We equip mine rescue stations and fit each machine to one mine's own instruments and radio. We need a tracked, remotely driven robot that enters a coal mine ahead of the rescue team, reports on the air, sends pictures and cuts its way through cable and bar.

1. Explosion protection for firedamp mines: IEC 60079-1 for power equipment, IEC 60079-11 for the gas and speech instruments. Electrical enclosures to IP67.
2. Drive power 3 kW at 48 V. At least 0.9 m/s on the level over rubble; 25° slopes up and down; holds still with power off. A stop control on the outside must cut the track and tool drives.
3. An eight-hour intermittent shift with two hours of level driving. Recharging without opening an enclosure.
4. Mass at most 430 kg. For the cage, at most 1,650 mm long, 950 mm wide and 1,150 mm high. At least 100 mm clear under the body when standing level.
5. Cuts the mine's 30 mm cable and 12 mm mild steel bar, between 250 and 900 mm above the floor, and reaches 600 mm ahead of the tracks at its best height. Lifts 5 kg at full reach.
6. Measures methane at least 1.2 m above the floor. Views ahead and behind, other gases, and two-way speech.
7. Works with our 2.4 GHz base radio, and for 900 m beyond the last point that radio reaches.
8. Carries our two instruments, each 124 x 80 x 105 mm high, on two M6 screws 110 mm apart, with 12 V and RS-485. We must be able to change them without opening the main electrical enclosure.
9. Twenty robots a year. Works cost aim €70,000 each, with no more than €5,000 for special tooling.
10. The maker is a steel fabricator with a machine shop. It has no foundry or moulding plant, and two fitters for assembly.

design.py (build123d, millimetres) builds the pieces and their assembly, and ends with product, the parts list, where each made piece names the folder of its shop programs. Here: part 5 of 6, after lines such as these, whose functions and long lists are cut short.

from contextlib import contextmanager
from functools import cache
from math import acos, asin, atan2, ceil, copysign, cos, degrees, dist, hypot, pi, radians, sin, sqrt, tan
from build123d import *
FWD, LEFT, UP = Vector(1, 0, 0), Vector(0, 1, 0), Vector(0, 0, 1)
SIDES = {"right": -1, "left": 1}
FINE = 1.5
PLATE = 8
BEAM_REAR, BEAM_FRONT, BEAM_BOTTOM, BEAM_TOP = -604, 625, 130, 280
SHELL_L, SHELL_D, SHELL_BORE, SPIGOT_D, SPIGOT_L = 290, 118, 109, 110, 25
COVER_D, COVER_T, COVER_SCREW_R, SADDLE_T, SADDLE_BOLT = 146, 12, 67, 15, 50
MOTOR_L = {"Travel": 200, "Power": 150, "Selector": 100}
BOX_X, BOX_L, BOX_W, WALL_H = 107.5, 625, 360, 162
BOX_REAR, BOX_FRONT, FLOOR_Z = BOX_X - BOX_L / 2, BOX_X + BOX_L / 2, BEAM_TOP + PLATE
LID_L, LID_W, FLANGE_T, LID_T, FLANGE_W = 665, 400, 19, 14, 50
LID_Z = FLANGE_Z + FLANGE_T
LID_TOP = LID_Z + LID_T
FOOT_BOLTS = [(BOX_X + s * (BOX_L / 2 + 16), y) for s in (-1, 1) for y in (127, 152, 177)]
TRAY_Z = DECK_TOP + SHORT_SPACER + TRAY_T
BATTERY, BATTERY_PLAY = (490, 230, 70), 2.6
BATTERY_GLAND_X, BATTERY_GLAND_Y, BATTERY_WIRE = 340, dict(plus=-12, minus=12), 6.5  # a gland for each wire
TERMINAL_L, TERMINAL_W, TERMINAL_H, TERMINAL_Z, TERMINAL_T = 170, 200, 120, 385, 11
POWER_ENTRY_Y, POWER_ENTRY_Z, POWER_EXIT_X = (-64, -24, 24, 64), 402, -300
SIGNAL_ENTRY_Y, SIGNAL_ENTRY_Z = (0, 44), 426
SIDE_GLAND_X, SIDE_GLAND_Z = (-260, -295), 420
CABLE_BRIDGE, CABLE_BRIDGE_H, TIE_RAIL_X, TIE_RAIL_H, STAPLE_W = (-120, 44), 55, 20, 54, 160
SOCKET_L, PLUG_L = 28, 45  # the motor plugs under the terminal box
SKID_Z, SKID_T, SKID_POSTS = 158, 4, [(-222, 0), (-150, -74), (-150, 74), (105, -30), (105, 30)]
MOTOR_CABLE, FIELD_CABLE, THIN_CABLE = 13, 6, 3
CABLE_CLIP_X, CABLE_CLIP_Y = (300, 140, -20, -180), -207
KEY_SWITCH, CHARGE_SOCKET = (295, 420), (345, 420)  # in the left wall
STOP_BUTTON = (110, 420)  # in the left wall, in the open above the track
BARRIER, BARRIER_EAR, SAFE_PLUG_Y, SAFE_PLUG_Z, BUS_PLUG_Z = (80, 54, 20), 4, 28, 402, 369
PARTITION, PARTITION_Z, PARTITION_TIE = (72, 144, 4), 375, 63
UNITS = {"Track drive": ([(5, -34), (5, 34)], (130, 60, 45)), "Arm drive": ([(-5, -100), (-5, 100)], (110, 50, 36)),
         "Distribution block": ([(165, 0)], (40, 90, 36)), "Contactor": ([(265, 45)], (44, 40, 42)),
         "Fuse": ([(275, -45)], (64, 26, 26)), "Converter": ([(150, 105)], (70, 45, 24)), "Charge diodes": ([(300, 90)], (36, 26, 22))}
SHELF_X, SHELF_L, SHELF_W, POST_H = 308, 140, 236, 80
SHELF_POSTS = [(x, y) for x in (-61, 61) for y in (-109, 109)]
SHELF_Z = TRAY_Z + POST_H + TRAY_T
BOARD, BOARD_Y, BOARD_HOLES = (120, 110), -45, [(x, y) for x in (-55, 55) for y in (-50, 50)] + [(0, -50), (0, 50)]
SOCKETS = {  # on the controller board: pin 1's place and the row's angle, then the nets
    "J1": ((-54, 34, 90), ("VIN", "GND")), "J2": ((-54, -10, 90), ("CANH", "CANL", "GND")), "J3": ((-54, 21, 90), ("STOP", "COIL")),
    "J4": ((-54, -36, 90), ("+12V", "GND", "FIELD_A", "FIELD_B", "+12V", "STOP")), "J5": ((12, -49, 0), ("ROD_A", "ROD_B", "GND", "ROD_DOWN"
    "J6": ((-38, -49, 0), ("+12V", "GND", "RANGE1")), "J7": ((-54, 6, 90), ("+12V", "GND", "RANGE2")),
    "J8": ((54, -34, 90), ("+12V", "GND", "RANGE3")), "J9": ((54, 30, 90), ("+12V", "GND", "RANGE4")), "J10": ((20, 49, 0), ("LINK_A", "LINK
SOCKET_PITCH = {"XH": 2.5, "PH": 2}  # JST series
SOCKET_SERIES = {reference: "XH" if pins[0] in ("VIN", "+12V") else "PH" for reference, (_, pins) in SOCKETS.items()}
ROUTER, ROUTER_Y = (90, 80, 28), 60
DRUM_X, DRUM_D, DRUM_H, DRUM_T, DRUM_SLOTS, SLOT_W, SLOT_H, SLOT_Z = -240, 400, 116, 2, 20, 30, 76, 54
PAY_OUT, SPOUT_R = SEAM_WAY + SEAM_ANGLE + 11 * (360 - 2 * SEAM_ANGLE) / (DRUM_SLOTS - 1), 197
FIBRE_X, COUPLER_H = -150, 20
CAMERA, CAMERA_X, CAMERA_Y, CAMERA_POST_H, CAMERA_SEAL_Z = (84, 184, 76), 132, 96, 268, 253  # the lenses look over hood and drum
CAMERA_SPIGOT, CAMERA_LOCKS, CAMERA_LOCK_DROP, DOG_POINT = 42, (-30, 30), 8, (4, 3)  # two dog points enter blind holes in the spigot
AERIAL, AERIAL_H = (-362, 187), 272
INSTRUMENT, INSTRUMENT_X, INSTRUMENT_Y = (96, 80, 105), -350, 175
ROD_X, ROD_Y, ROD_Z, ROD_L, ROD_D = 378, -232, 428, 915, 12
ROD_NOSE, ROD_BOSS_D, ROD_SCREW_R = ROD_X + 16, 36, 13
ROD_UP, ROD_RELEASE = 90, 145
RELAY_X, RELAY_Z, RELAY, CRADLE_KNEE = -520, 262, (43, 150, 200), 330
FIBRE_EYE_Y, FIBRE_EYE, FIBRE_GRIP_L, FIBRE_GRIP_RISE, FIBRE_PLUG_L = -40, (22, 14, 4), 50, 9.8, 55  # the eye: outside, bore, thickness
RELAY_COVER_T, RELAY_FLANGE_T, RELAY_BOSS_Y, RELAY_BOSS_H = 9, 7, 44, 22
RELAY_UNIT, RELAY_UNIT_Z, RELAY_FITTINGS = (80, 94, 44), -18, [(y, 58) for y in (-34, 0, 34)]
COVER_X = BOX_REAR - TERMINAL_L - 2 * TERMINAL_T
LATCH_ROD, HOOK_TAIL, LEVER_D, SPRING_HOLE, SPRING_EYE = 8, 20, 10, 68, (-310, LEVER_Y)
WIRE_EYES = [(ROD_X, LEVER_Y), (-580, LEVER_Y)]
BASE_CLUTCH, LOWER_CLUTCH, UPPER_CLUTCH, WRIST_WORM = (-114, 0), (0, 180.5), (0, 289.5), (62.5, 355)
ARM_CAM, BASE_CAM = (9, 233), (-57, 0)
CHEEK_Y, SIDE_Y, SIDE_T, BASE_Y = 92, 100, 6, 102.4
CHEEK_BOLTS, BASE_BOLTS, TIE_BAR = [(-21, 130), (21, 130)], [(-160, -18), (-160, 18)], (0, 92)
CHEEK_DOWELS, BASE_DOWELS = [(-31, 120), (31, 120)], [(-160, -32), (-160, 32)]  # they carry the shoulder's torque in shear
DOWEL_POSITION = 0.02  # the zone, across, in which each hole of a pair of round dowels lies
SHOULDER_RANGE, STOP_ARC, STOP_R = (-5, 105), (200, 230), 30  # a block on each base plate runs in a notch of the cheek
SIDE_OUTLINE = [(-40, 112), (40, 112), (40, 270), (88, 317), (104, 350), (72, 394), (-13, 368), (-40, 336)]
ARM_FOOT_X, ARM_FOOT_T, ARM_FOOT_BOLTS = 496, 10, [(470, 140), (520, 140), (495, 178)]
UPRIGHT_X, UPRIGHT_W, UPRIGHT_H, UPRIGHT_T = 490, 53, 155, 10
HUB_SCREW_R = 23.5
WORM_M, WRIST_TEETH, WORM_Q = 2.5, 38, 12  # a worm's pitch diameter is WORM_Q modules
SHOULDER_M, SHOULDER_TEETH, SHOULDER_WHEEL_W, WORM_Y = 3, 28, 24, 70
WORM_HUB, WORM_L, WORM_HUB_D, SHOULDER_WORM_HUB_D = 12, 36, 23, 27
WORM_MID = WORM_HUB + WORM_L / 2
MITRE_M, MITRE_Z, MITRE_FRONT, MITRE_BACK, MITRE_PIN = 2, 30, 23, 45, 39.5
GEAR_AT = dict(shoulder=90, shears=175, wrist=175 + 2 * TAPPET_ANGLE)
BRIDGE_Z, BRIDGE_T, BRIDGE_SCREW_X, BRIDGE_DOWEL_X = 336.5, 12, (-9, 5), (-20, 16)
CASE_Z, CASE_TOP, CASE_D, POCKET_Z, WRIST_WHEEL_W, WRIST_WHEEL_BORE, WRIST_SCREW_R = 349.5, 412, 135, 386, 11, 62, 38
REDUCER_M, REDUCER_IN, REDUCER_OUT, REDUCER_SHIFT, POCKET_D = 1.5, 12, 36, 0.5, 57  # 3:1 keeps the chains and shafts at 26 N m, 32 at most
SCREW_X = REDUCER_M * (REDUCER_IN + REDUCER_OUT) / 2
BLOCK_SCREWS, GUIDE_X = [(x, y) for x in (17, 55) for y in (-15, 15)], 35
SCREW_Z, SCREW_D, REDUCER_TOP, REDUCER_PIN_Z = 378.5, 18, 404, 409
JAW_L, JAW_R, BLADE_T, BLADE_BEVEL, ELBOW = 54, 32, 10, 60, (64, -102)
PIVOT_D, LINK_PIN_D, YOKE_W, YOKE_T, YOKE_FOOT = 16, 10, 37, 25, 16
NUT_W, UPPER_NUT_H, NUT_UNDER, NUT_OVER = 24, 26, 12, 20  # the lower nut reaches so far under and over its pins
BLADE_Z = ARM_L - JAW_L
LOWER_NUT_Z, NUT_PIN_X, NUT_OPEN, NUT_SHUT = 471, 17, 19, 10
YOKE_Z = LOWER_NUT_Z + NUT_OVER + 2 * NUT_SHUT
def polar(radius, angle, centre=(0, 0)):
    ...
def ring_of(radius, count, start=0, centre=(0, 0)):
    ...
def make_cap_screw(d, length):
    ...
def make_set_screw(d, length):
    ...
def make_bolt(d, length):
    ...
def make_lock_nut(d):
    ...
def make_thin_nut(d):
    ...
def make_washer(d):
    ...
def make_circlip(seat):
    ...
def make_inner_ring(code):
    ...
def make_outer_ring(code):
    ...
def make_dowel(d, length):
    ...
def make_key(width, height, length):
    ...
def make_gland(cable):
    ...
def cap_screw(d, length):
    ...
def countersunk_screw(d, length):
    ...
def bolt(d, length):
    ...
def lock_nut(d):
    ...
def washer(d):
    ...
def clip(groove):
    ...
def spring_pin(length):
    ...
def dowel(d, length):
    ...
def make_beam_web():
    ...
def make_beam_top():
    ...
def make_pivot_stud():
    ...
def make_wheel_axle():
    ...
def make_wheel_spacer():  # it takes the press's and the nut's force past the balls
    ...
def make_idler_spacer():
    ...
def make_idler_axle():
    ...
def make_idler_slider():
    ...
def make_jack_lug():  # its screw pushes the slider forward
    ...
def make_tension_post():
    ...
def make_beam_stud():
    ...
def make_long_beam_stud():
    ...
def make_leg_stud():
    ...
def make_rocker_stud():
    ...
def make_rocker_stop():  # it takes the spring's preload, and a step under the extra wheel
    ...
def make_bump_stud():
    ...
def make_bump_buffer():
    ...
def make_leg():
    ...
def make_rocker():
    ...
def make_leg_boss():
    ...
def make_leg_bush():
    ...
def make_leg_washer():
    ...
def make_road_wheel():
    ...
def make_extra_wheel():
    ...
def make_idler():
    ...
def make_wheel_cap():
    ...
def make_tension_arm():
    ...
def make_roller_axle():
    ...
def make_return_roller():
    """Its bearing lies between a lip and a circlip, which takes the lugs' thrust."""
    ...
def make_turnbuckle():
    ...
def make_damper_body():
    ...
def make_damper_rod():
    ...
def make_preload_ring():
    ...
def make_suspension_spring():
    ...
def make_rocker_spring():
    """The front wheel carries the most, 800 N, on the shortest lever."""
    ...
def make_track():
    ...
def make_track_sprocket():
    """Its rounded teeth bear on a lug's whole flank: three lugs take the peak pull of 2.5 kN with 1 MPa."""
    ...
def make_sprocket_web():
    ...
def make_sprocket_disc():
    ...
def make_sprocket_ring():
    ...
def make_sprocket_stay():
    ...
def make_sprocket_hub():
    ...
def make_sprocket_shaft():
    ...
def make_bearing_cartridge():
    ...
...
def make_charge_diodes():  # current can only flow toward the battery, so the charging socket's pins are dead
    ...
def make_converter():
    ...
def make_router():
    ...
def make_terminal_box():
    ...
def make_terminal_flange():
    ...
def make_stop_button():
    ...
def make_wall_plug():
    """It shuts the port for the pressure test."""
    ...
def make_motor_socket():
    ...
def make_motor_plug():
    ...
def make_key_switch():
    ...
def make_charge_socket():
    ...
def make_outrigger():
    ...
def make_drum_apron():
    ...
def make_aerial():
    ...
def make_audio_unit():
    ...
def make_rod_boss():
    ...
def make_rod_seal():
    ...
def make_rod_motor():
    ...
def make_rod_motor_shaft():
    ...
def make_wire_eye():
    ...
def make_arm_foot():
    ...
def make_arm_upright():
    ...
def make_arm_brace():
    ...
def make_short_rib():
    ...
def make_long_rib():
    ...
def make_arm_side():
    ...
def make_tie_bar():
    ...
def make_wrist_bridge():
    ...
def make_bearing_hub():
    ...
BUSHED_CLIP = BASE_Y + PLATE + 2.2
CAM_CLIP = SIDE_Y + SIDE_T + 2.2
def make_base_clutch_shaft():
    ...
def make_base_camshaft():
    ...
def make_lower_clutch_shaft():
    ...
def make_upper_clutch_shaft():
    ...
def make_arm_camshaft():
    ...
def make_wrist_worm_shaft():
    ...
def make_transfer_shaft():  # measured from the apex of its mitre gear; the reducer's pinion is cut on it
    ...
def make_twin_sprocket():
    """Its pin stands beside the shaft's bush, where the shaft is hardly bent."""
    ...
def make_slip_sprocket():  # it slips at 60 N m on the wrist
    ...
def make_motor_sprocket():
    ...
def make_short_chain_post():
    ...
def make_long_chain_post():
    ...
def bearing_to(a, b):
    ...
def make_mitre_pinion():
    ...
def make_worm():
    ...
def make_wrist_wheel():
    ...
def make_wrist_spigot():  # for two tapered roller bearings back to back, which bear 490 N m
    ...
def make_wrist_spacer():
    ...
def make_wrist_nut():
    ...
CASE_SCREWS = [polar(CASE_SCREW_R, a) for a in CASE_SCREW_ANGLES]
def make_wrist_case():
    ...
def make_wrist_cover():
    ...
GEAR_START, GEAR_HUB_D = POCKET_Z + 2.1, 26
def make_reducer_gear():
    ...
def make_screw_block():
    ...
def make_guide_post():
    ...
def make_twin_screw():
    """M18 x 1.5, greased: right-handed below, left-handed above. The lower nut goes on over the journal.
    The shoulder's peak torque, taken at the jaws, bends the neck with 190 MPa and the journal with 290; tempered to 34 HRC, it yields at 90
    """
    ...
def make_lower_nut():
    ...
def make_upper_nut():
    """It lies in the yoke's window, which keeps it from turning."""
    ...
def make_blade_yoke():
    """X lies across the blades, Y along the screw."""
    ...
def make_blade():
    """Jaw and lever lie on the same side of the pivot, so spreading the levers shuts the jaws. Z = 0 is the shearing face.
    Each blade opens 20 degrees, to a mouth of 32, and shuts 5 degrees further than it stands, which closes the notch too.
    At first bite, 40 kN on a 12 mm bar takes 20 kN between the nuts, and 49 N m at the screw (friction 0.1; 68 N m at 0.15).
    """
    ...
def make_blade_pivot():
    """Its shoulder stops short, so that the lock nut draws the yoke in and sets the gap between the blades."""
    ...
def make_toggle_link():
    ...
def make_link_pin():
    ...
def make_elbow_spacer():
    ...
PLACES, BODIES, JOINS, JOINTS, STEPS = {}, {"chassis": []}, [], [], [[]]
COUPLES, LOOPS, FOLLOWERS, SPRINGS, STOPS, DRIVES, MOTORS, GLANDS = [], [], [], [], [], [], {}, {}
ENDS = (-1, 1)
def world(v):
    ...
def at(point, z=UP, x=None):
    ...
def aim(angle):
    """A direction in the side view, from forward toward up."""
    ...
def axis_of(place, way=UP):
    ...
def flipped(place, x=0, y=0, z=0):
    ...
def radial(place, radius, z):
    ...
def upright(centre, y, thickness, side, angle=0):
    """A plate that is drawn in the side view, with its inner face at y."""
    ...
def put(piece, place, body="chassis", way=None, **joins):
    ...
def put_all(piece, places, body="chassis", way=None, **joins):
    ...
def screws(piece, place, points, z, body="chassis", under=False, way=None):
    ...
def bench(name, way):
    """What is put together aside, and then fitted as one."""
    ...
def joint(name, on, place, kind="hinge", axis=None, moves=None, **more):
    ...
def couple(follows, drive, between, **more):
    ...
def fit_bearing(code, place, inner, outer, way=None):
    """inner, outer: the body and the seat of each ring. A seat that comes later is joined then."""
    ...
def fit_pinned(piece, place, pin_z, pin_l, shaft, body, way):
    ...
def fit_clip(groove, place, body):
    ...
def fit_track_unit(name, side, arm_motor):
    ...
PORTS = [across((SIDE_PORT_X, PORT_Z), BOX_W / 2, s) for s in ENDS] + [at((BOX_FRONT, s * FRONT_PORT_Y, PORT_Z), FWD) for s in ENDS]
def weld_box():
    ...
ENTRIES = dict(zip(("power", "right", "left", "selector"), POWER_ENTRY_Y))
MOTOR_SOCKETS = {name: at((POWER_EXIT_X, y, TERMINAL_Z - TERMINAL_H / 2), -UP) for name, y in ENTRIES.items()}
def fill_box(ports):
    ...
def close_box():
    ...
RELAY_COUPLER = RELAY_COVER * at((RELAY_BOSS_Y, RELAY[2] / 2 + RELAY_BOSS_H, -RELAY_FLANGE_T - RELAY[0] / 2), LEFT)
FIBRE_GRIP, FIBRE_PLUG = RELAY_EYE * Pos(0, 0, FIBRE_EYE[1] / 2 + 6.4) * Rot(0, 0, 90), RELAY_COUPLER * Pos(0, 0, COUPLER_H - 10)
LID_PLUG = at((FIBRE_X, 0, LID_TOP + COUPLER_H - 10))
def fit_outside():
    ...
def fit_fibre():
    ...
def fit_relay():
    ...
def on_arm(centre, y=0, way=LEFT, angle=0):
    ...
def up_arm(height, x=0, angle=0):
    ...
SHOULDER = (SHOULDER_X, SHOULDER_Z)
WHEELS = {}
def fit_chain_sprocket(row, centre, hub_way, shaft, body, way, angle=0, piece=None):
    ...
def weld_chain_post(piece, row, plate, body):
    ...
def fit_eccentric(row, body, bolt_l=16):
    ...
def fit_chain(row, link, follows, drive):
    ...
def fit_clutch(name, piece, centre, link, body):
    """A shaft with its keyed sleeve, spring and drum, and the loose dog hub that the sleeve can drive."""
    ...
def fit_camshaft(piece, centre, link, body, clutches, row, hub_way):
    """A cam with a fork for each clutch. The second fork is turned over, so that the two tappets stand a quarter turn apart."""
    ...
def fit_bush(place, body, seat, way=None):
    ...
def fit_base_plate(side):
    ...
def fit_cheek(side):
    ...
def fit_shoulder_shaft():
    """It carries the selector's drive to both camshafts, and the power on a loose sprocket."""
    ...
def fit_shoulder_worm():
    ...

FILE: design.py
def fit_arm_base():
    foot_top = BEAM_TOP + ARM_FOOT_T
    joint("shoulder", "chassis", on_arm((0, 0)), moves="arm", range=list(SHOULDER_RANGE))
    with bench("arm foot", FWD):
        foot = put(make_arm_foot, at((ARM_FOOT_X, 0, BEAM_TOP)))
        posts = put_all(make_arm_upright, [upright((UPRIGHT_X, foot_top), BASE_Y - UPRIGHT_T, UPRIGHT_T, s) for s in ENDS], way=UP, weld=foot)
        put(make_arm_brace, at((UPRIGHT_X, 0, foot_top + 30), FWD), way=UP, weld=[foot] + posts)
    put_all(bolt(8, 20), [at((x, s * y, foot_top)) for x, y in ARM_FOOT_BOLTS for s in ENDS], way=[UP * 30, FWD * 200])
    with bench("arm base", FWD):
        with bench("left base plate", LEFT):
            fit_base_plate(1)
        with bench("left cheek", [LEFT * -7.8, FWD * 200]):
            fit_cheek(1)
        with bench("shoulder shaft", -LEFT):
            fit_shoulder_shaft()
        fit_shoulder_worm()
        with bench("base shafts", -LEFT):
            joint("selector", "chassis", on_arm(BASE_CAM), range=[0, GEAR_AT["wrist"] + SHOULDER_RANGE[1]], after={"shoulder": 0})
            fit_camshaft(make_base_camshaft, BASE_CAM, "chassis", "selector", dict(shoulder=BASE_CLUTCH), "selector_base", -LEFT)
            with bench("base clutch", -FWD):
                shaft = fit_clutch("shoulder", make_base_clutch_shaft, BASE_CLUTCH, "chassis", "arm power")
                fit_chain_sprocket("power_base", BASE_CLUTCH, -LEFT, shaft, "arm power", -LEFT, piece=make_twin_sprocket)
                WHEELS["power_in", "arm power"] = WHEELS["power_base", "arm power"]
        put(make_tie_bar, on_arm(TIE_BAR, -CHEEK_Y), "arm", UP)
        put(bolt(8, 20), on_arm(TIE_BAR, SIDE_Y), "arm")
        with bench("right cheek", -LEFT):
            fit_cheek(-1)
        put(bolt(8, 20), on_arm(TIE_BAR, -SIDE_Y, -LEFT), "arm")
        with bench("right base plate", -LEFT):
            fit_base_plate(-1)
        for s in ENDS:
            fit_clip(12, on_arm((0, 0), s * (BUSHED_CLIP + 0.05), LEFT * s, 180), "shoulder shaft")
            for centre, angle in ((BASE_CAM, 180), (BASE_CLUTCH, 0)):
                put(clip(12), on_arm(centre, s * (BUSHED_CLIP + 0.05), LEFT * s, angle), "selector" if angle else "arm power", [aim(angle) * -21, LEFT * s * 40])
    for s, post in zip(ENDS, posts):
        put_all(dowel(8, 18), [on_arm(p, s * (BASE_Y + PLATE), LEFT * s) for p in BASE_DOWELS], press=post)
        put_all(bolt(10, 20), [on_arm(p, s * (BASE_Y + PLATE), LEFT * s) for p in BASE_BOLTS])
    couple("shoulder dog hub", "shoulder worm", [WHEELS["shoulder", "shoulder dog hub"], WHEELS["mitre", "shoulder worm"]], ratio=1)


def fit_side_plate(side):
    plate = put(make_arm_side, upright(SHOULDER, SIDE_Y, SIDE_T, side), "arm")
    for piece, x in ((make_long_rib, -38), (make_short_rib, 38)):
        put(piece, on_arm((x, SIDE_OUTLINE[0][1]), side * (SIDE_Y + SIDE_T + 10), UP), "arm", LEFT * side, weld=plate)
    if side > 0:
        for piece, row in ((make_short_chain_post, "power_top"), (make_long_chain_post, "wrist")):
            weld_chain_post(piece, row, plate, "arm")
            fit_eccentric(row, "arm")
    fit_bush(on_arm(ARM_CAM, side * (SIDE_Y + SIDE_T), LEFT * side), "arm", plate)


def fit_wrist():
    base, case, apex = up_arm(BRIDGE_Z), up_arm(CASE_Z), up_arm(UPPER_CLUTCH[1])
    joint("wrist", "arm", case, range=[-180, 180])
    mitre, transfer = joint("transfer mitre", "arm", apex), joint("transfer shaft", "wrist", apex)
    bridge = put(make_wrist_bridge, base, "arm")
    spigot = put(make_wrist_spigot, base, "arm", -UP, press=bridge)
    put(make_wrist_spacer, base * Pos(0, 0, BRIDGE_T), "arm")
    with bench("wrist case", UP):
        shell = put(make_wrist_case, case, "wrist")
        fit_bearing("32906", case * Pos(0, 0, 1), ("arm", spigot), ("wrist", shell), -UP)
        put(make_wrist_spacer, case * Pos(0, 0, 13), "arm")
        fit_bearing("32906", case * Pos(0, 0, 15), ("arm", spigot), ("wrist", shell))
        wheel = flipped(up_arm(CASE_Z + WRIST_WHEEL_W, angle=180 / WRIST_TEETH))
        WHEELS["worm", "wrist"] = put(make_wrist_wheel, wheel, "wrist")
        screws(countersunk_screw(4, 20), wheel, ring_of(WRIST_SCREW_R, 6), WRIST_WHEEL_W, "wrist")
    put(make_wrist_nut, case * Pos(0, 0, 27), "arm")
    fit_bush(flipped(base), "arm", spigot)
    fit_bush(base * Pos(0, 0, 47.5), "arm", spigot)
    fit_bush(up_arm(POCKET_Z, SCREW_X), "wrist", shell)
    WHEELS["reducer", transfer] = shaft = put(make_transfer_shaft, apex, transfer)
    WHEELS["mitre", mitre] = put(make_mitre_pinion, apex, mitre, -UP)
    put(spring_pin(40), radial(apex, 0, MITRE_PIN), transfer, press=shaft)
    LOOPS.append(dict(between=[transfer, mitre], at=world(radial(apex, 12, MITRE_PIN).position), axis=world(FWD)))

def fit_shears():
    cover, block = up_arm(CASE_TOP), up_arm(CASE_TOP + 6)
    shut, wide = -360 * NUT_SHUT / FINE, 360 * NUT_OPEN / FINE
    body = joint("shears", "wrist", up_arm(SCREW_Z, SCREW_X), moves="shear screw", range=[shut, wide])
    lower = joint("lower nut", "wrist", up_arm(LOWER_NUT_Z, SCREW_X), "slide", range=[-NUT_OPEN, NUT_SHUT])
    upper = joint("upper nut", "wrist", up_arm(YOKE_Z, SCREW_X), "slide", range=[-NUT_SHUT, NUT_OPEN])
    with bench(body, UP):
        screw = put(make_twin_screw, up_arm(SCREW_Z, SCREW_X), body)
        nut = put(make_lower_nut, up_arm(LOWER_NUT_Z, SCREW_X), lower, -UP)
        with bench("screw block", -UP):
            seat = put(make_screw_block, block, "wrist")
            fit_bush(flipped(block, SCREW_X), "wrist", seat)
            collar = fit_bush(block * Pos(SCREW_X, 0, 20), "wrist", seat)
            put(make_guide_post, block * Pos(SCREW_X + GUIDE_X, 0, 0), "wrist", press=seat)
            put(make_wrist_cover, cover, "wrist", -UP)
            screws(countersunk_screw(5, 25), block, BLOCK_SCREWS, 20, "wrist")
        gear = fit_pinned(make_reducer_gear, up_arm(GEAR_START, SCREW_X), REDUCER_PIN_Z - GEAR_START, 24, screw, body, -UP)
    screws(cap_screw(6, 16), cover, CASE_SCREWS, 6, "wrist")
    couple(lower, "shears", [nut, screw], ratio=-FINE / 360)
    pivot = (SCREW_X, BLADE_Z)
    with bench("cutter", UP):
        yoke = put(make_blade_yoke, up_arm(YOKE_Z, SCREW_X - YOKE_T / 2) * at((0, 0, 0), FWD), upper)
        couple(upper, "shears", [put(make_upper_nut, up_arm(YOKE_Z + YOKE_FOOT, SCREW_X), upper, FWD), screw], ratio=FINE / 360, left=True)
        for s, name in zip(ENDS, ("rear blade", "front blade")):
            put(make_blade, on_arm(pivot, -s * 0.05, LEFT * -s, 90 - 90 * s), joint(name, upper, on_arm(pivot)), FWD * s)
        put(make_blade_pivot, on_arm(pivot, -YOKE_W / 2), upper, -LEFT)
        put(washer(12), on_arm(pivot, YOKE_W / 2), upper)
        put(lock_nut(12), on_arm(pivot, YOKE_W / 2 + 2.5), upper)
    STOPS.extend([dict(joint="shears", at=shut, between=[yoke, nut]), dict(joint="shears", at=wide, between=[nut, collar])])
    for s, name in zip(ENDS, ("rear", "front")):
        root, elbow, blade = (SCREW_X + s * NUT_PIN_X, LOWER_NUT_Z), (SCREW_X + s * ELBOW[0], BLADE_Z + ELBOW[1]), f"{name} blade"
        link = joint(f"{name} toggle", lower, on_arm(root))
        put(make_elbow_spacer, on_arm(elbow, s * 0.05, LEFT * s), link)
        put(washer(10), on_arm(elbow, -s * (BLADE_T + 0.1), LEFT * -s), link)
        plates = [put(make_toggle_link, on_arm(root, t * (NUT_W / 2 + 0.2), LEFT * t, bearing_to(root, elbow)), link) for t in ENDS]
        for centre in (root, elbow):
            put(make_link_pin, on_arm(centre, -NUT_W / 2 - 4.3, -LEFT), link, press=plates[0])
            fit_clip(7, on_arm(centre, NUT_W / 2 + 4.35, LEFT, 90 + 90 * s), link)
        LOOPS.append(dict(between=[link, blade], at=world(on_arm(elbow).position), axis=world(LEFT)))
    couple("transfer shaft", "shears", [WHEELS["reducer", "transfer shaft"], gear], ratio=-REDUCER_OUT / REDUCER_IN)
    couple("shears dog hub", "transfer mitre", [WHEELS["shears", "shears dog hub"], WHEELS["mitre", "transfer mitre"]], ratio=-1)


def build_arm():
    shafts = {}
    with bench("left side plate", LEFT):
        fit_side_plate(1)
    with bench("arm shafts", -LEFT):
        cams = joint("arm camshaft", "arm", on_arm(ARM_CAM))
        fit_camshaft(make_arm_camshaft, ARM_CAM, "arm", cams, dict(wrist=LOWER_CLUTCH, shears=UPPER_CLUTCH), "selector_arm", LEFT)
        for name, piece, centre, body in (("wrist", make_lower_clutch_shaft, LOWER_CLUTCH, "lower shaft"),
                                          ("shears", make_upper_clutch_shaft, UPPER_CLUTCH, "upper shaft")):
            with bench(body, aim(bearing_to(ARM_CAM, centre))):
                shaft = fit_clutch(name, piece, centre, "arm", body)
                fit_chain_sprocket("power_top", centre, LEFT, shaft, body, LEFT)
                if name == "wrist":
                    fit_chain_sprocket("power_arm", centre, -LEFT, shaft, body, -LEFT)
            shafts[centre] = (body, shaft)
    with bench("wrist", UP):
        fit_wrist()
    body = joint("wrist worm", "arm", on_arm(WRIST_WORM))
    with bench(body, [FWD * 8, LEFT * -15, FWD * 120]):
        shaft = put(make_wrist_worm_shaft, on_arm(WRIST_WORM), body)
        worm = fit_pinned(make_worm, on_arm(WRIST_WORM, -WORM_MID, LEFT, 180), WORM_HUB / 2, 24, shaft, body, -LEFT)
        fit_chain_sprocket("wrist", WRIST_WORM, LEFT, shaft, body, LEFT, piece=make_slip_sprocket)
    shafts[WRIST_WORM] = (body, shaft)
    couple(body, "wrist", [worm, WHEELS["worm", "wrist"]], ratio=-WRIST_TEETH)
    with bench("right side plate", -LEFT):
        fit_side_plate(-1)
    for name, s in SIDES.items():
        out = LEFT * s
        put_all(dowel(6, 14), [on_arm((x, BRIDGE_Z + BRIDGE_T / 2), s * (SIDE_Y + SIDE_T), out) for x in BRIDGE_DOWEL_X], "arm", press="Wrist bridge-1")
        put_all(cap_screw(6, 16), [on_arm((x, BRIDGE_Z + BRIDGE_T / 2), s * (SIDE_Y + SIDE_T), out) for x in BRIDGE_SCREW_X], "arm")
        for centre, seat in shafts.items():
            place = on_arm(centre, s * SIDE_Y, out)
            with bench(f"{name} hub of the {seat[0]}", out):
                hub = put(make_bearing_hub, place, "arm")
                fit_bearing("6001", place * Pos(0, 0, 1), seat, ("arm", hub), -out)
            screws(countersunk_screw(4, 12), place, ring_of(HUB_SCREW_R, 3, 60), SIDE_T + 6, "arm")
        put(clip(12), on_arm(ARM_CAM, s * (CAM_CLIP + 0.05), out), cams, [FWD * -21, out * 40])
    fit_chain("power_top", "arm", "upper shaft", "lower shaft")
    fit_chain("wrist", "arm", "wrist dog hub", "wrist worm")
    fit_shears()


def fit_arm():
    live, loose = "shoulder shaft", "shoulder idler"
    with bench("arm", UP):
        build_arm()
    for s in ENDS:
        put_all(dowel(6, 14), [on_arm(p, s * (SIDE_Y + SIDE_T), LEFT * s) for p in CHEEK_DOWELS], "arm", press=f"Arm cheek-{1 + (s < 0)}")
        put_all(washer(8), [on_arm(p, s * (SIDE_Y + SIDE_T), LEFT * s) for p in CHEEK_BOLTS], "arm")
        put_all(bolt(8, 16), [on_arm(p, s * (SIDE_Y + SIDE_T + 1.6), LEFT * s) for p in CHEEK_BOLTS], "arm")
    fit_chain("power_in", "chassis", "power output", "arm power")
    fit_chain("power_base", "chassis", loose, "arm power")
    fit_chain("power_arm", "arm", "lower shaft", loose)  # the shoulder also turns the arm's shafts, which then run idle
    fit_chain("selector_base", "chassis", live, "selector")
    fit_chain("selector_in", "chassis", "selector output", live)
    fit_chain("selector_arm", "arm", "arm camshaft", "selector crossing")
    # One motor powers all three joints of the arm, each through its own clutch; the worms and the screw hold the other two.
    # The controller lines the dogs up by the motor's absolute count before each shift; shoulder and shears are homed on their stops at low current.
    # The drive's current limit gives the peaks of shoulder and shears; the wrist's is that of its slip sprocket.
    DRIVES.extend([dict(joint="arm power", by=MOTORS["power"], rated=26, peak=32, speed=1500),
                   dict(joint="selector", by=MOTORS["selector"], rated=12, peak=30, speed=180),
                   dict(joint="shoulder", by=MOTORS["power"], rated=200, peak=280, speed=10, brake=True),
                   dict(joint="wrist", by=MOTORS["power"], rated=30, peak=60, speed=23, brake=True),
                   dict(joint="shears", by=MOTORS["power"], rated=65, peak=80, speed=500, brake=True)])


@cache
def lay_out():
    with bench("electric box", UP):
        fill_box(weld_box())
    for (name, side), arm_motor in zip(SIDES.items(), ("power", "selector")):
        with bench(f"{name} track unit", LEFT * side):
            WHEELS[f"{arm_motor}_in", f"{arm_motor} output"] = fit_track_unit(name, side, arm_motor)
        for end in ENDS:
            put_all(bolt(8, 16), [at((x, side * y, FLOOR_Z)) for x, y in FOOT_BOLTS if x * end > 0], way=[UP * 40, FWD * end * 450])
    put_all(make_motor_plug, [place * Pos(0, 0, SOCKET_L) for place in MOTOR_SOCKETS.values()])
    put_all(make_wire_eye, [at((*p, BEAM_TOP)) for p in WIRE_EYES + [SPRING_EYE]])
    clips = [(x, CABLE_CLIP_Y) for x in CABLE_CLIP_X]
    screws(make_cable_clip, at((0, 0, BEAM_TOP)), clips, 0)
    screws(cap_screw(4, 8), at((0, 0, BEAM_TOP)), clips, 1.6)
    put(make_skid_plate, at((0, 0, SKID_Z)), way=-UP)
    screws(cap_screw(6, 12), at((0, 0, SKID_Z)), SKID_POSTS, 0, under=True)
    fit_outside()
    close_box()
    fit_arm_base()
    fit_arm()
    fit_fibre()
    fit_relay()


def copies(name, piece):
    return [place * piece for place in PLACES[name]]



# 48 V, battery, 70 A fuse: contactor, distribution block, then two track drives (40 A fuses) and two arm drives (20 A fuses).
#   Each drive reaches a socket under the terminal box; one screened cable, with its own screen round the encoder's pairs, plugs the motor in there.
#   The charging socket reaches the battery through two blocking diodes in series and a 10 A fuse of its own.
# 12 V, converter behind the 5 A fuse and the key switch, 5 A: router, which feeds both cameras with their lamps, and the controller board (2 A).
# The board feeds the rod motor and its three cam switches, four range sensors and, through the barriers, the audio unit and both gas instruments.
#   It commands the drives over CAN. The contactor's coil is fed through the stop button, so the button cuts the drives and the brakes close.
# The fibre pack plugs into a coupler on the lid and, behind a grip, into one on the relay box, which has its own battery, key switch, charging socket and aerial.

HARNESSES = []
FREE_LENGTHS = {
    "Battery plus": [34, 140], "Battery minus": [34, 190], "Charging": [90],
    "Fuse to contactor": [110], "Contactor to block": [58], "Feed of the right track drive": [68],
    "Feed of the right arm drive": [105], "Feed of the left track drive": [68], "Feed of the left arm drive": [105],
    "Converter feed": [70, 35, 75, 80, 165, 95], "Power motor": [91, 102, 220, 144], "Right motor": [79, 102, 300, 90],
    "Power motor socket": [129, 159], "Right motor socket": [124, 159], "Left motor socket": [124, 159], "Selector motor socket": [129, 159],
    "Left motor": [79, 102, 300, 90], "Selector motor": [91, 102, 220, 195], "12 V": [175, 65, 65],
    "CAN": [120, 245, 95, 90, 95], "Contactor coil": [145], "Router link": [60], "Rod motor": [150], "Range sensor 1": [125, 96],
    "Range sensor 2": [250, 96], "Range sensor 3": [120, 84], "Range sensor 4": [190, 84], "Field bus": [305, 130, 150, 200, 34, 205],
    "Audio unit": [140, 115], "Gas instrument": [140, 115], "Methane sensor": [190, 250, 165, 165, 165, 455, 915],
    "Aerial": [290, 110, 170, 115, 210], "Right camera": [565], "Left camera": [500], "Fibre pigtail": [365, 250], "Fibre in": [230],
    "Fibre out": [280, 255], "Relay pigtail": [360], "Relay aerial": [49], "Relay switch": [48], "Relay charging": [50]}
FIELD = [("+12V", "brown"), ("GND", "blue"), ("FIELD_A", "white"), ("FIELD_B", "black")]


def end(on, by, point, out, row=None, **more):
    return {"on": on, "by": by, "at": world(point), "out": world(out), **({"row": world(row)} if row else {}), **more}


def socket(reference):
    return {"board": "Controller board-1", "ref": reference, "keyed": "labelled"}


def over(reference, height=36, forward=0, left=0):
    """A point above a socket of the board."""
    (x, y, angle), pins = SOCKETS[reference]
    return (*polar(SOCKET_PITCH[SOCKET_SERIES[reference]] * (len(pins) - 1) / 2, angle, (SHELF_X + x + forward, BOARD_Y + y + left)), SHELF_Z + height)


def gripped(name):
    gland_copy, place = GLANDS[name]
    return {"by": gland_copy, "at": world((place * Pos(0, 0, 12)).position), "along": world(axis_of(place))}


def tied(to, point, along=FWD):
    return {"tie": to, "at": world(point), "along": world(along)}


def on_rail(along, left, up):
    return tied("Tie rail-1", (TIE_RAIL_X + along, left, TRAY_Z + TIE_RAIL_H + up))


def harness(name, after, ends, runs, holds=None, **conductors):
    """Each end and hold of a run is followed by its free length."""
    lengths = iter(FREE_LENGTHS[name])
    runs = [[word for item in run[:-1] for word in ([world(item)] if isinstance(item, tuple) else [item, next(lengths)])] + run[-1:] for run in runs]
    HARNESSES.append({"name": name, "after": after, "ends": ends, "holds": holds or {}, "runs": runs, **conductors})


def cable(name, after, a, b, kind, d, way, holds=None, cores=(), amps=0.3):
    """One cable from a to b, pin to like pin. cores: net, colour, and amps if they differ."""
    rows = [[net, str(k), str(k), colour, *(load or [amps])] for k, (net, colour, *load) in enumerate(cores, 1)]
    harness(name, after, {"a": a, "b": b}, [["a", *way, "b"]], holds,
            cables=[{"kind": kind, "d": d, "from": "a", "to": "b", **({"cores": rows} if rows else {"amps": amps})}])


def unit_end(piece, by, out, across=0, height=16, k=0, **more):
    """A terminal on the front or rear face of a unit on the tray."""
    centres, size = UNITS[piece]
    return end(f"{piece}-{k + 1}", by, (centres[k][0] + out.X * size[0] / 2, centres[k][1] + across, TRAY_Z + height), out, LEFT, **more)


def in_wall(on, centre):
    """The leads of a fitting in the left wall."""
    return end(on, "lead", (centre[0], BOX_W / 2 - 18, centre[1]), -LEFT, FWD)


def wire_supply():
    after = "@apparatus"
    for (pole, y), net, colour, terminal, way in zip(BATTERY_GLAND_Y.items(), ("BAT", "0V"), ("red", "black"),
                                                     (unit_end("Fuse", "screw", FWD), unit_end("Distribution block", "screw", FWD, -5, 26)),
                                                     ([(352, -20, 440), (366, -42, 420)], [(315, 10, 438), (230, -5, 420)])):
        harness(f"Battery {pole}", after, {"cells": end("Battery-1", "lead", (BATTERY_GLAND_X, y, FLOOR_Z + BATTERY[2]), UP), "b": terminal},
                [["cells", "gland", *way, "b"]], {"gland": gripped(pole)}, wires=[[net, "cells.1", "b.1", f"10 mm2 silicone {colour}", 69]])
    harness("Fuse to contactor", after, {"a": unit_end("Fuse", "screw", -FWD, 5, 12), "b": unit_end("Contactor", "screw", -FWD, -12, 12)},
            [["a", (212, -4, 401), "b"]], wires=[["FUSED", "a.1", "b.1", "10 mm2 silicone red", 69]])
    harness("Contactor to block", after, {"a": unit_end("Contactor", "screw", -FWD, 0, 30), "b": unit_end("Distribution block", "screw", FWD, 34, 26)},
            [["a", "b"]], wires=[["+48V", "a.1", "b.1", "10 mm2 silicone red", 69]])
    for k, (name, s) in enumerate(SIDES.items()):
        for piece, across, size, amps in (("Track drive", 14, "6 mm2 silicone", 35), ("Arm drive", 36, "4 mm2 silicone", 18)):
            harness(f"Feed of the {name} {piece.lower()}", after,
                    {"a": unit_end("Distribution block", "ferrule", -FWD, s * across, pitch=8), "b": unit_end(piece, "ferrule", FWD, -s * 14, k=k, pitch=8)},
                    [["a", *[(95, s * 60, TRAY_Z + 16)] * (piece == "Arm drive"), "b"]],
                    wires=[["+48V", "a.1", "b.1", f"{size} red", amps], ["0V", "a.2", "b.2", f"{size} black", amps]])
    harness("Converter feed", after,
            {"fuse": unit_end("Fuse", "ferrule", -FWD, -7, 20), "block": unit_end("Distribution block", "ferrule", FWD, -30, 30),
             "converter": unit_end("Converter", "ferrule", FWD, -10, 14, pitch=5),
             "key": in_wall("Key switch-1", KEY_SWITCH), "diodes": unit_end("Charge diodes", "ferrule", -FWD, pitch=8)},
            [["fuse", (215, -45, 425), "fork"], ["block", "fork"], ["fork", "split"], ["split", (212, 92, 412), "converter"],
             ["split", (280, 92, 440), (295, 130, 422), "key"], ["split", (232, 84, 425), "diodes"]],
            {"fork": {"at": world((208, -15, 440)), "along": world(LEFT)}, "split": {"at": world((208, 55, 440)), "along": world(LEFT)}},
            wires=[["AUX", "fuse.1", "key.1", "0.75 mm2 red", 1.4], ["KEYED", "key.2", "converter.1", "0.75 mm2 orange", 1.4],
                   ["0V", "block.1", "converter.2", "0.75 mm2 black", 1.4],
                   ["CHARGE", "fuse.2", "diodes.1", "1.5 mm2 red", 8], ["0V", "block.2", "diodes.2", "1.5 mm2 black", 8]])
    harness("Charging", after, {"a": in_wall("Charge socket-1", CHARGE_SOCKET), "b": unit_end("Charge diodes", "ferrule", FWD, pitch=8)},
            [["a", (350, 112, 412), "b"]], wires=[["CHARGER", "a.1", "b.1", "1.5 mm2 red", 8], ["0V", "a.2", "b.2", "1.5 mm2 black", 8]])


def wire_motors():
    low = BEAM_TOP - CABLE_BRIDGE_H
    for k, (name, y) in enumerate(ENTRIES.items(), 1):
        s, travel = (1 if y > 0 else -1), name in SIDES
        size, amps = ("6 mm2", 30) if travel else ("4 mm2", 18 if name == "power" else 1.5)
        cores = [(phase, f"{colour} {size}", amps) for phase, colour in zip("UVW", ("brown", "black", "grey"))]
        cores += [("+5V", "red"), ("0V", "blue"), ("DATA_A", "green"), ("DATA_B", "yellow")] + [("BRAKE", "white"), ("BRAKE_RETURN", "violet")] * travel
        kind = f"black {len(cores)}x0.25 flame-retardant motor cable with screened twisted pairs"  # named by its signal cores
        mouth = GLANDS[name][1]
        inward = SHELL_L + COVER_T - SPIGOT_L - MOTOR_L["Travel" if travel else name.capitalize()]
        bend = [(15, s * 28, low), (82, s * 77, 205)] if travel else [(10, y, low - 4), (60, s * 105, 218)]
        cable(f"{name.capitalize()} motor socket", "Motor socket-4",
              unit_end("Track drive" if travel else "Arm drive", "ferrule", -FWD, -s * 6, 14, k=s > 0, pitch=5),
              end(f"Motor socket-{k}", "lead", MOTOR_SOCKETS[name].position + UP * PLATE, UP), kind, MOTOR_CABLE,
              ["entry", (POWER_EXIT_X + 20, y, POWER_ENTRY_Z - 20)], {"entry": gripped(f"{name} entry")}, cores)
        cable(f"{name.capitalize()} motor", "Cable clip-1",
              end(f"Motor socket-{k}", "M23 9", (POWER_EXIT_X + PLUG_L, y, low), FWD, drawn=f"Motor plug-{k}", amps=30, mm2=6, keyed="coded inserts",
                  fitted_in_place=True),
              end(MOTORS[name][0], "lead", (mouth * Pos(0, 0, -inward)).position, axis_of(mouth)), kind, MOTOR_CABLE,
              ["rear", "front", *bend, "shell"],
              {"shell": gripped(name),
               **{which: tied(f"Cable bridge-{1 + (s > 0)}", (CABLE_BRIDGE[0] + x - 12 * travel, s * (CABLE_BRIDGE[1] + (-9.7 if travel else 9.7)), low))
                  for which, x in (("rear", -45), ("front", 57))}}, cores)


def wire_shelf():
    after, top = "@upper shelf", SHELF_Z + ROUTER[2]
    harness("12 V", after,
            {"converter": unit_end("Converter", "ferrule", FWD, 10, 14, pitch=5), "board": socket("J1"),
             "router": end("Router-1", "JST XH 2", (SHELF_X - 35, 28, top), UP, FWD)},
            [["converter", (214, 112, 420), (218, 66, 480), "fork"], ["fork", over("J1", 36, -8), "board"], ["fork", (262, 28, top + 22), "router"]],
            {"fork": {"at": world((228, 25, top + 8)), "along": world(-LEFT)}},
            wires=[["VIN", "converter.1", "board.1", "AWG22 red", 2], ["GND", "converter.2", "board.2", "AWG22 black", 2],
                   ["VIN", "converter.3", "router.1", "AWG22 red", 1.9], ["GND", "converter.4", "router.2", "AWG22 black", 1.9]])
    drives = {f"d{n}": end(f"{piece}-{k + 1}", "JST GH 3", (35, UNITS[piece][0][k][1], TRAY_Z + UNITS[piece][1][2]), UP, FWD, keyed="by its place in the chain")
              for n, (piece, k) in enumerate((("Arm drive", 0), ("Track drive", 0), ("Track drive", 1), ("Arm drive", 1)), 1)}
    chain_of = ["board", *drives]
    harness("CAN", after, {"board": socket("J2"), **drives},
            [["board", over("J2", 34, -14), (228, -100, 475), "post", (215, -105, 425), (50, -100, 450), "d1", (35, -67, 455), "d2", (35, 0, 457), "d3", (35, 67, 455), "d4"]],
            {"post": tied("Shelf post-1", (SHELF_X + SHELF_POSTS[0][0] - 6, SHELF_POSTS[0][1], 450), UP)},
            wires=[[net, f"{a}.{k}", f"{b}.{k}", f"AWG28 {colour}", 0.05] for a, b in zip(chain_of, chain_of[1:])
                   for k, (net, colour) in enumerate(zip(SOCKETS["J2"][1], ("yellow", "green", "black")), 1)])
    HARNESSES[-1]["runs"] = [{"via": run, "cover": "twisted"} for run in HARNESSES[-1]["runs"]]

    def loose(name, reference, other, way, colours, amps, holds=None):
        harness(name, after, {"a": socket(reference), "b": other}, [["a", *way, "b"]], holds,
                wires=[[net, f"a.{k}", f"b.{k}", f"AWG24 {colour}", amps] for k, (net, colour) in enumerate(zip(SOCKETS[reference][1], colours.split()), 1)])

    loose("Contactor coil", "J3", end("Contactor-1", "lead", (256, 34, TRAY_Z + 42), UP, LEFT), [over("J3", 32, -12), (230, -15, 465), (250, 22, 455)], "red violet", 0.35)
    loose("Router link", "J10", end("Router-1", "JST XH 3", (SHELF_X + 22, 28, top), UP, FWD), [over("J10", 46, 0, 10)], "white grey black", 0.05)
    loose("Rod motor", "J5", end("Rod motor-1", "lead", (ROD_X - 30, -137, ROD_Z), LEFT, FWD), [over("J5", 36, 0, -18), (335, -130, 465), (346, -112, 440)],
          "red blue black white grey violet", 0.9)
    ways = {"J6": [over("J6", 34, 0, -18), (255, -130, 470), "post", (228, -130, 404)],
            "J7": [over("J7", 34, -14), (222, -20, 462), (230, 95, 458), "post", (228, 130, 404)],
            "J8": [over("J8", 32, 10), (384, -100, 470), "post", (380, -128, 404)],
            "J9": [over("J9", 32, 10), (384, 30, 470), (380, 100, 455), "post", (380, 128, 404)]}
    for k, ((reference, way), (x, y)) in enumerate(zip(ways.items(), SHELF_POSTS)):
        lead = end(f"Range sensor-{k + 1}", "lead", (PORTS[k] * Pos(0, 0, 2)).position, -axis_of(PORTS[k]), UP)
        loose(f"Range sensor {k + 1}", reference, lead, way, "brown blue black", 0.04,
              {"post": tied(f"Shelf post-{k + 1}", (SHELF_X + x, y + 5.6 * y / abs(y), TRAY_Z + POST_H / 2), UP)})


def wire_outside():
    top, cover = SHELF_Z + ROUTER[2], COVER_X + TERMINAL_T

    def plug(y, z=SAFE_PLUG_Z):
        return end("Barrier block-1", "pluggable 3.81 4", (cover + BARRIER[2], y, z), FWD, LEFT, keyed="coding pins", fitted_in_place=True)

    harness("Field bus", "@upper shelf",
            {"a": socket("J4"), "b": plug(0, BUS_PLUG_Z), "stop": end("Stop button-1", "screw", (STOP_BUTTON[0], BOX_W / 2 - 18, STOP_BUTTON[1]), -LEFT, FWD, pitch=5)},
            [["a", over("J4", 62, -20), (215, -60, 470), (170, -20, 448), "front"], ["front", "rear", "entry", (-218, 0, SIGNAL_ENTRY_Z), (-246, 0, 395), (-262, 0, 350), "partition", "b"],
             ["front", (62, 14, 458), (75, 60, 450), (104, 115, 428), "stop"]],
            {"front": on_rail(62, -6, 0), "rear": on_rail(-62, -5.2, 0), "entry": gripped("signal entry"),
             "partition": {**tied("Terminal partition-1", (cover + PARTITION_TIE, 0, PARTITION_Z - 3.2)), "after": "Barrier block-1"}},
            cables=[{"kind": "grey 4x0.25 cable with twisted pairs", "d": FIELD_CABLE, "from": "a", "to": "b",
                     "cores": [[net, str(k), str(k), colour, 0.7] for k, (net, colour) in enumerate(FIELD, 1)]}],
            wires=[["+12V", "a.5", "stop.1", "AWG22 red", 0.35], ["STOP", "a.6", "stop.2", "AWG22 violet", 0.35]])
    blue = ("blue 4x0.25 flex cable with twisted pairs", FIELD_CABLE)
    for name, piece, s in (("audio", "Audio unit", -1), ("gas", "Gas instrument", 1)):
        cable(piece, f"{piece}-1", plug(s * SAFE_PLUG_Y), end(f"{piece}-1", "lead", (-315, s * 195, BEAM_TOP + INSTRUMENT[2]), UP), *blue,
              [(-300, s * 40, 396), "gland", (-305, s * 175, SIDE_GLAND_Z + 2)], {"gland": gripped(name)}, FIELD)
    clips = {f"clip{k}": {"by": f"Cable clip-{k}", "at": world((x, CABLE_CLIP_Y + 10, BEAM_TOP + 4.5)), "along": world(FWD)} for k, x in enumerate(CABLE_CLIP_X, 1)}
    cable("Methane sensor", "Methane sensor-1", plug(0), end("Methane sensor-1", "lead", (ROD_NOSE - ROD_L, ROD_Y, ROD_Z), FWD), *blue,
          [(-280, -35, 418), "gland", (-260, -175, 400), (-245, -197, 305), "clip4", "clip3", "clip2", "clip1", (415, -212, 312), (470, -230, 385), "rod"],
          {"gland": gripped("methane"), **clips, "rod": {"by": "Rod grommet-1", "at": world((ROD_NOSE, ROD_Y, ROD_Z)), "along": world(FWD)}}, FIELD)
    cable("Aerial", "Aerial-1", end("Router-1", "SMA", (SHELF_X - 30, 50, top), UP, fitted_in_place=True), end("Aerial-1", "lead", (*AERIAL, LID_TOP - 12), -UP), "black coax", THIN_CABLE,
          [(245, 48, top + 40), (212, 46, 470), "front", "rear", "entry", "gland", (-285, 160, 438), (-335, 180, 436)],
          {"front": on_rail(52, 3.7, 0), "rear": on_rail(-52, 3.7, 0), "entry": gripped("aerial entry"), "gland": gripped("aerial")}, amps=0.05)
    for k, (name, s) in enumerate(SIDES.items()):
        y = 70 + 20 * k
        cable(f"{name.capitalize()} camera", "Lid seal-1", end("Router-1", "RJ45", (SHELF_X - 20, y, top), UP, FWD, keyed="labelled"),
              end(f"Camera-{k + 1}", "M8 4", (CAMERA_X, s * CAMERA_Y, LID_TOP + CAMERA_POST_H - CAMERA_SPIGOT), -UP), "grey slim Cat6", 3.8,
              [(250, y - 25 * (s < 0), top + 48), (218, 90 * k, 490), (175, s * 85, 445),
               *[(CAMERA_X, s * CAMERA_Y, z) for z in (LID_Z + 10, LID_TOP + 37)]], amps=0.7)


def wire_fibre():
    fibre, relay = ("violet fibre", THIN_CABLE), RELAY_COUPLER.position
    cable("Fibre pigtail", "Lid seal-1", end("Router-1", "LC", (SHELF_X - 10, ROUTER_Y - ROUTER[1] / 2, SHELF_Z + 22), -LEFT, FWD),
          end("Fibre coupler-1", "lead", (FIBRE_X, 0, LID_Z), -UP), *fibre,
          [(290, -58, 510), (250, -70, 530), (220, -40, 500), (205, -10, 460), (150, 0, 450), "front", (-85, 14, 434), (-130, 12, 434)], {"front": on_rail(42, 0, 3.7)}, amps=0)
    cable("Fibre in", "@fibre pack", end("Fibre coupler-1", "LC", LID_PLUG.position + UP * FIBRE_PLUG_L, UP, LEFT, drawn="Fibre plug-1"),
          end("Fibre pack-1", "lead", (DRUM_X - 110, 0, LID_TOP + 95), FWD), *fibre, [(-190, 0, LID_TOP + 106)], amps=0)
    cable("Fibre out", "Fibre grip-1", end("Fibre pack-1", "lead", (*polar(SPOUT_R, PAY_OUT, (DRUM_X, 0)), LID_TOP + SLOT_Z), Vector(polar(1, PAY_OUT))),
          end("Fibre coupler-2", "LC", FIBRE_PLUG.position + UP * FIBRE_PLUG_L, UP, LEFT, drawn="Fibre plug-2"), *fibre,
          [(-485, 50, 520), (-488, -25, 445), "grip", (-622, -36, 440), (-595, 5, 497)],
          {"grip": {"by": "Fibre grip-1", "at": world(FIBRE_GRIP.position + UP * FIBRE_GRIP_RISE), "along": world(-FWD)}}, amps=0)

    def on_unit(by, y):
        return end("Relay unit-1", by, (relay.X - 4 * (y != RELAY_BOSS_Y), y, RELAY_Z + RELAY_UNIT_Z + RELAY_UNIT[0] / 2), UP, LEFT)

    def on_cover(name, k):
        return end(name, "lead", (RELAY_X - 18, RELAY_FITTINGS[k][0], RELAY_Z + RELAY_FITTINGS[k][1]), -FWD, LEFT)

    cable("Relay pigtail", "Relay seal-1", end("Fibre coupler-2", "lead", relay - UP * LID_T, -UP), on_unit("LC", RELAY_BOSS_Y), *fibre,
          [(relay.X - back, *polar(31, angle, (RELAY_BOSS_Y - 31, 322))) for angle, back in ((-10, 12), (-90, 17), (180, 17), (90, 12))], amps=0)  # one turn of slack
    cable("Relay aerial", "Relay unit-1", on_cover("Relay aerial-1", 1), on_unit("solder", 0), "black coax", 1.8, [], amps=0.05)
    for name, piece, k, y, nets in (("Relay switch", "Key switch-2", 0, -34, ("CELL", "ON")), ("Relay charging", "Charge socket-2", 2, 24, ("CELL_CHARGE", "CELL_0V"))):
        harness(name, "Relay unit-1", {"a": on_cover(piece, k), "b": on_unit("spring", y)}, [["a", "b"]],
                wires=[[net, f"a.{pin}", f"b.{pin}", f"AWG22 silicone {colour}", 1] for pin, (net, colour) in enumerate(zip(nets, ("red", "black")), 1)])


def harnesses():
    for wire in (wire_supply, wire_motors, wire_shelf, wire_outside, wire_fibre):
        wire()
    return HARNESSES


def dowel_holes(centres, thickness):
    """A pair of holes through a plate, reamed in one holding and measured."""
    return [{"at": [*centre, thickness / 2], "size": "H7", "position": DOWEL_POSITION} for centre in centres]


def show():
    gears = {"shoulder": -SHOULDER_TEETH, "shears": REDUCER_OUT / REDUCER_IN, "wrist": -WRIST_TEETH}
    pose = dict.fromkeys([*gears, "arm power"], 0)
    scenes = [{"move": {"left track": 360, "right track": 360, "methane rod": ROD_UP}, "seconds": 1.2}]
    quarter = 28 / 3 * WRIST_TEETH / (WRIST_TEETH - 1)  # the wrist carries the shears' dog hub round, and stops where the three dogs line up
    for name, turns in (("shoulder", -6), ("shears", 38), ("wrist", -quarter), ("shears", -58)):
        position, ratio = GEAR_AT[name] + pose["shoulder"] * (name != "shoulder"), gears[name]
        scenes.append({"move": {"selector": position, **pose}, "seconds": 0.3})
        pose = {**pose, name: round(pose[name] + 360 * turns / ratio, 3) + 0, "arm power": round(pose["arm power"] + 360 * turns, 2)}
        scenes.append({"move": pose, "seconds": 0.9})
    return scenes


if __name__ == "__main__":
    lay_out()
    assembly = Compound(children=[
        *copies("Box floor", make_box_floor()),  # Box floor
        *copies("Floor rib", make_floor_rib()),  # Floor rib
        *copies("Skid post", make_skid_post()),  # Skid post
        *copies("Cable bridge", make_cable_bridge()),  # Cable bridge
        *copies("Battery stop", make_battery_stop()),  # Battery stop
        *copies("Right wall", make_right_wall()),  # Right wall
        *copies("Left wall", make_left_wall()),  # Left wall
        *copies("Front wall", make_front_wall()),  # Front wall
        *copies("Rear wall", make_rear_wall()),  # Rear wall
        *copies("Floor gusset", make_floor_gusset()),  # Floor gusset
        *copies("Deck ledge", make_deck_ledge()),  # Deck ledge
        *copies("Sensor port", make_sensor_port()),  # Sensor port

        *copies("Rod boss", make_rod_boss()),  # Rod boss
        *copies("Box flange", make_box_flange()),  # Box flange
        *copies("Wall rib", make_wall_rib()),  # Wall rib
        *copies("Terminal box", make_terminal_box()),  # Terminal box
        *copies("Terminal flange", make_terminal_flange()),  # Terminal flange
        *copies("Outrigger", make_outrigger()),  # Outrigger
        *copies("Range sensor", make_range_sensor()),  # Range sensor
        *copies("Port glass", make_port_glass()),  # Port glass
        *copies("Port ring", make_port_ring()),  # Port ring
        *copies("Key switch", make_key_switch()),  # Key switch
        *copies("Charge socket", make_charge_socket()),  # Charge socket
        *copies("Stop button", make_stop_button()),  # Stop button
        *copies("Wall plug", make_wall_plug()),  # Wall plug
        *copies("Battery buffer", make_battery_buffer()),  # Battery buffer
        *copies("Battery", make_battery()),  # Battery
        *copies("Battery deck", make_battery_deck()),  # Battery deck
        *copies("Battery pad", make_battery_pad()),  # Battery pad
        *copies("Gland 6.5", make_gland(BATTERY_WIRE)),  # Gland 6.5
        *copies("Short spacer", make_short_spacer()),  # Short spacer
        *copies("Gland 13", make_gland(13)),  # Gland 13
        *copies("Spacer", make_spacer()),  # Spacer
        *copies("Apparatus tray", make_apparatus_tray()),  # Apparatus tray
        *copies("Tie rail", make_tie_rail()),  # Tie rail
        *copies("Track drive", make_track_drive()),  # Track drive
        *copies("Cap screw M4x8", make_cap_screw(4, 8)),  # Cap screw M4x8
        *copies("Arm drive", make_arm_drive()),  # Arm drive
        *copies("Distribution block", make_distribution_block()),  # Distribution block
        *copies("Contactor", make_contactor()),  # Contactor
        *copies("Fuse", make_fuse()),  # Fuse
        *copies("Converter", make_converter()),  # Converter
        *copies("Charge diodes", make_charge_diodes()),  # Charge diodes
        *copies("Cap screw M8x30", make_cap_screw(8, 30)),  # Cap screw M8x30
        *copies("Rod seal", make_rod_seal()),  # Rod seal
        *copies("Rod motor", make_rod_motor()),  # Rod motor
        *copies("Rod motor shaft", make_rod_motor_shaft()),  # Rod motor shaft
        *copies("Cap screw M4x40", make_cap_screw(4, 40)),  # Cap screw M4x40
        *copies("Motor socket", make_motor_socket()),  # Motor socket
        *copies("Gland 6", make_gland(6)),  # Gland 6
        *copies("Gland 3", make_gland(3)),  # Gland 3
        *copies("Shelf post", make_shelf_post()),  # Shelf post
        *copies("Upper shelf", make_upper_shelf()),  # Upper shelf
        *copies("Standoff", make_standoff()),  # Standoff
        *copies("Controller board", make_controller_board()),  # Controller board
        *copies("Cap screw M3x6", make_cap_screw(3, 6)),  # Cap screw M3x6
        *copies("Router", make_router()),  # Router
        *copies("Beam web", make_beam_web()),  # Beam web
        *copies("Beam top", make_beam_top()),  # Beam top
        *copies("Pivot stud", make_pivot_stud()),  # Pivot stud
        *copies("Beam stud", make_beam_stud()),  # Beam stud
        *copies("Long beam stud", make_long_beam_stud()),  # Long beam stud
        *copies("Rocker stop", make_rocker_stop()),  # Rocker stop
        *copies("Bump stud", make_bump_stud()),  # Bump stud
        *copies("Bump buffer", make_bump_buffer()),  # Bump buffer
        *copies("Tension post", make_tension_post()),  # Tension post
        *copies("Jack lug", make_jack_lug()),  # Jack lug
        *copies("Idler slider", make_idler_slider()),  # Idler slider
        *copies("Idler axle", make_idler_axle()),  # Idler axle
        *copies("Washer M10", make_washer(10)),  # Washer M10
        *copies("Bolt M10x20", make_bolt(10, 20)),  # Bolt M10x20
        *copies("Bolt M8x60", make_bolt(8, 60)),  # Bolt M8x60
        *copies("Thin nut M8", make_thin_nut(8)),  # Thin nut M8
        *copies("Bearing cartridge", make_bearing_cartridge()),  # Bearing cartridge
        *copies("Inner ring 6007", make_inner_ring("6007")),  # Inner ring 6007
        *copies("Outer ring 6007", make_outer_ring("6007")),  # Outer ring 6007
        *copies("Bearing spacer", make_bearing_spacer()),  # Bearing spacer
        *copies("Sprocket seal", make_sprocket_seal()),  # Sprocket seal
        *copies("Sprocket shaft", make_sprocket_shaft()),  # Sprocket shaft
        *copies("Key 8x7x36", make_key(8, 7, 36)),  # Key 8x7x36
        *copies("Key 10x8x56", make_key(10, 8, 56)),  # Key 10x8x56
        *copies("Cap screw M8x20", make_cap_screw(8, 20)),  # Cap screw M8x20
        *copies("Final gear", make_final_gear()),  # Final gear
        *copies("Gear retainer", make_gear_retainer()),  # Gear retainer
        *copies("Sprocket hub", make_sprocket_hub()),  # Sprocket hub
        *copies("Sprocket web", make_sprocket_web()),  # Sprocket web
        *copies("Track sprocket", make_track_sprocket()),  # Track sprocket
        *copies("Sprocket stay", make_sprocket_stay()),  # Sprocket stay
        *copies("Sprocket disc", make_sprocket_disc()),  # Sprocket disc
        *copies("Sprocket ring", make_sprocket_ring()),  # Sprocket ring
        *copies("Sprocket washer", make_sprocket_washer()),  # Sprocket washer
        *copies("Lock nut M16", make_lock_nut(16)),  # Lock nut M16
        *copies("Shell tube", make_shell_tube()),  # Shell tube
        *copies("Shell saddle", make_shell_saddle()),  # Shell saddle
        *copies("Shell front cover", make_shell_front_cover()),  # Shell front cover
        *copies("Shell seal", make_shell_seal()),  # Shell seal
        *copies("Motor seal", make_motor_seal()),  # Motor seal
        *copies("Diamond pin", make_diamond_pin()),  # Diamond pin
        *copies("Travel stator", make_travel_stator()),  # Travel stator
        *copies("Travel rotor", make_travel_rotor()),  # Travel rotor
        *copies("Cap screw M5x16", make_cap_screw(5, 16)),  # Cap screw M5x16
        *copies("Travel gearbox", make_travel_gearbox()),  # Travel gearbox
        *copies("Travel input", make_travel_input()),  # Travel input
        *copies("Travel output", make_travel_output()),  # Travel output
        *copies("Cap screw M6x16", make_cap_screw(6, 16)),  # Cap screw M6x16
        *copies("Cap screw M6x25", make_cap_screw(6, 25)),  # Cap screw M6x25
        *copies("Shell back cover", make_shell_back_cover()),  # Shell back cover
        *copies("Dowel 6x14", make_dowel(6, 14)),  # Dowel 6x14
        *copies("Final pinion", make_final_pinion()),  # Final pinion
        *copies("Gear cheek", make_gear_cheek()),  # Gear cheek
        *copies("Guard post", make_guard_post()),  # Guard post
        *copies("Right gear guard", make_right_gear_guard()),  # Right gear guard
        *copies("Left gear guard", make_left_gear_guard()),  # Left gear guard
        *copies("Pinion washer", make_pinion_washer()),  # Pinion washer
        *copies("Power stator", make_power_stator()),  # Power stator
        *copies("Power rotor", make_power_rotor()),  # Power rotor
        *copies("Power gearbox", make_power_gearbox()),  # Power gearbox
        *copies("Power input", make_power_input()),  # Power input
        *copies("Power output", make_power_output()),  # Power output
        *copies("Motor sprocket", make_motor_sprocket()),  # Motor sprocket
        *copies("Set screw M6x20", make_set_screw(6, 20)),  # Set screw M6x20
        *copies("Leg", make_leg()),  # Leg
        *copies("Wheel axle", make_wheel_axle()),  # Wheel axle
        *copies("Leg stud", make_leg_stud()),  # Leg stud
        *copies("Leg boss", make_leg_boss()),  # Leg boss
        *copies("Leg bush", make_leg_bush()),  # Leg bush
        *copies("Leg washer", make_leg_washer()),  # Leg washer
        *copies("Lock nut M12", make_lock_nut(12)),  # Lock nut M12
        *copies("Damper body", make_damper_body()),  # Damper body
        *copies("Damper rod", make_damper_rod()),  # Damper rod
        *copies("Suspension spring", make_suspension_spring()),  # Suspension spring
        *copies("Rocker spring", make_rocker_spring()),  # Rocker spring
        *copies("Preload ring", make_preload_ring()),  # Preload ring
        *copies("Washer M8", make_washer(8)),  # Washer M8
        *copies("Lock nut M8", make_lock_nut(8)),  # Lock nut M8
        *copies("Road wheel", make_road_wheel()),  # Road wheel
        *copies("Inner ring 6204", make_inner_ring("6204")),  # Inner ring 6204
        *copies("Outer ring 6204", make_outer_ring("6204")),  # Outer ring 6204
        *copies("Wheel spacer", make_wheel_spacer()),  # Wheel spacer
        *copies("Wheel cap", make_wheel_cap()),  # Wheel cap
        *copies("Rocker", make_rocker()),  # Rocker
        *copies("Rocker stud", make_rocker_stud()),  # Rocker stud
        *copies("Extra wheel", make_extra_wheel()),  # Extra wheel
        *copies("Idler", make_idler()),  # Idler
        *copies("Inner ring 6005", make_inner_ring("6005")),  # Inner ring 6005
        *copies("Outer ring 6005", make_outer_ring("6005")),  # Outer ring 6005
        *copies("Idler spacer", make_idler_spacer()),  # Idler spacer
        *copies("Tension arm", make_tension_arm()),  # Tension arm
        *copies("Roller axle", make_roller_axle()),  # Roller axle
        *copies("Return roller", make_return_roller()),  # Return roller
        *copies("Circlip 47", make_circlip(47)),  # Circlip 47
        *copies("Washer M12", make_washer(12)),  # Washer M12
        *copies("Turnbuckle", make_turnbuckle()),  # Turnbuckle
        *copies("Bolt M8x30", make_bolt(8, 30)),  # Bolt M8x30
        *copies("Bolt M8x16", make_bolt(8, 16)),  # Bolt M8x16
        *copies("Track", make_track()),  # Track
        *copies("Selector stator", make_selector_stator()),  # Selector stator
        *copies("Selector rotor", make_selector_rotor()),  # Selector rotor
        *copies("Selector gearbox", make_selector_gearbox()),  # Selector gearbox
        *copies("Selector input", make_selector_input()),  # Selector input
        *copies("Selector output", make_selector_output()),  # Selector output
        *copies("Motor plug", make_motor_plug()),  # Motor plug
        *copies("Wire eye", make_wire_eye()),  # Wire eye
        *copies("Cable clip", make_cable_clip()),  # Cable clip
        *copies("Skid plate", make_skid_plate()),  # Skid plate
        *copies("Cap screw M6x12", make_cap_screw(6, 12)),  # Cap screw M6x12
        *copies("Drum apron", make_drum_apron()),  # Drum apron
        *copies("Cap screw M5x10", make_cap_screw(5, 10)),  # Cap screw M5x10
        *copies("Aerial", make_aerial()),  # Aerial
        *copies("Thin nut M12", make_thin_nut(12)),  # Thin nut M12
        *copies("Audio unit", make_audio_unit()),  # Audio unit
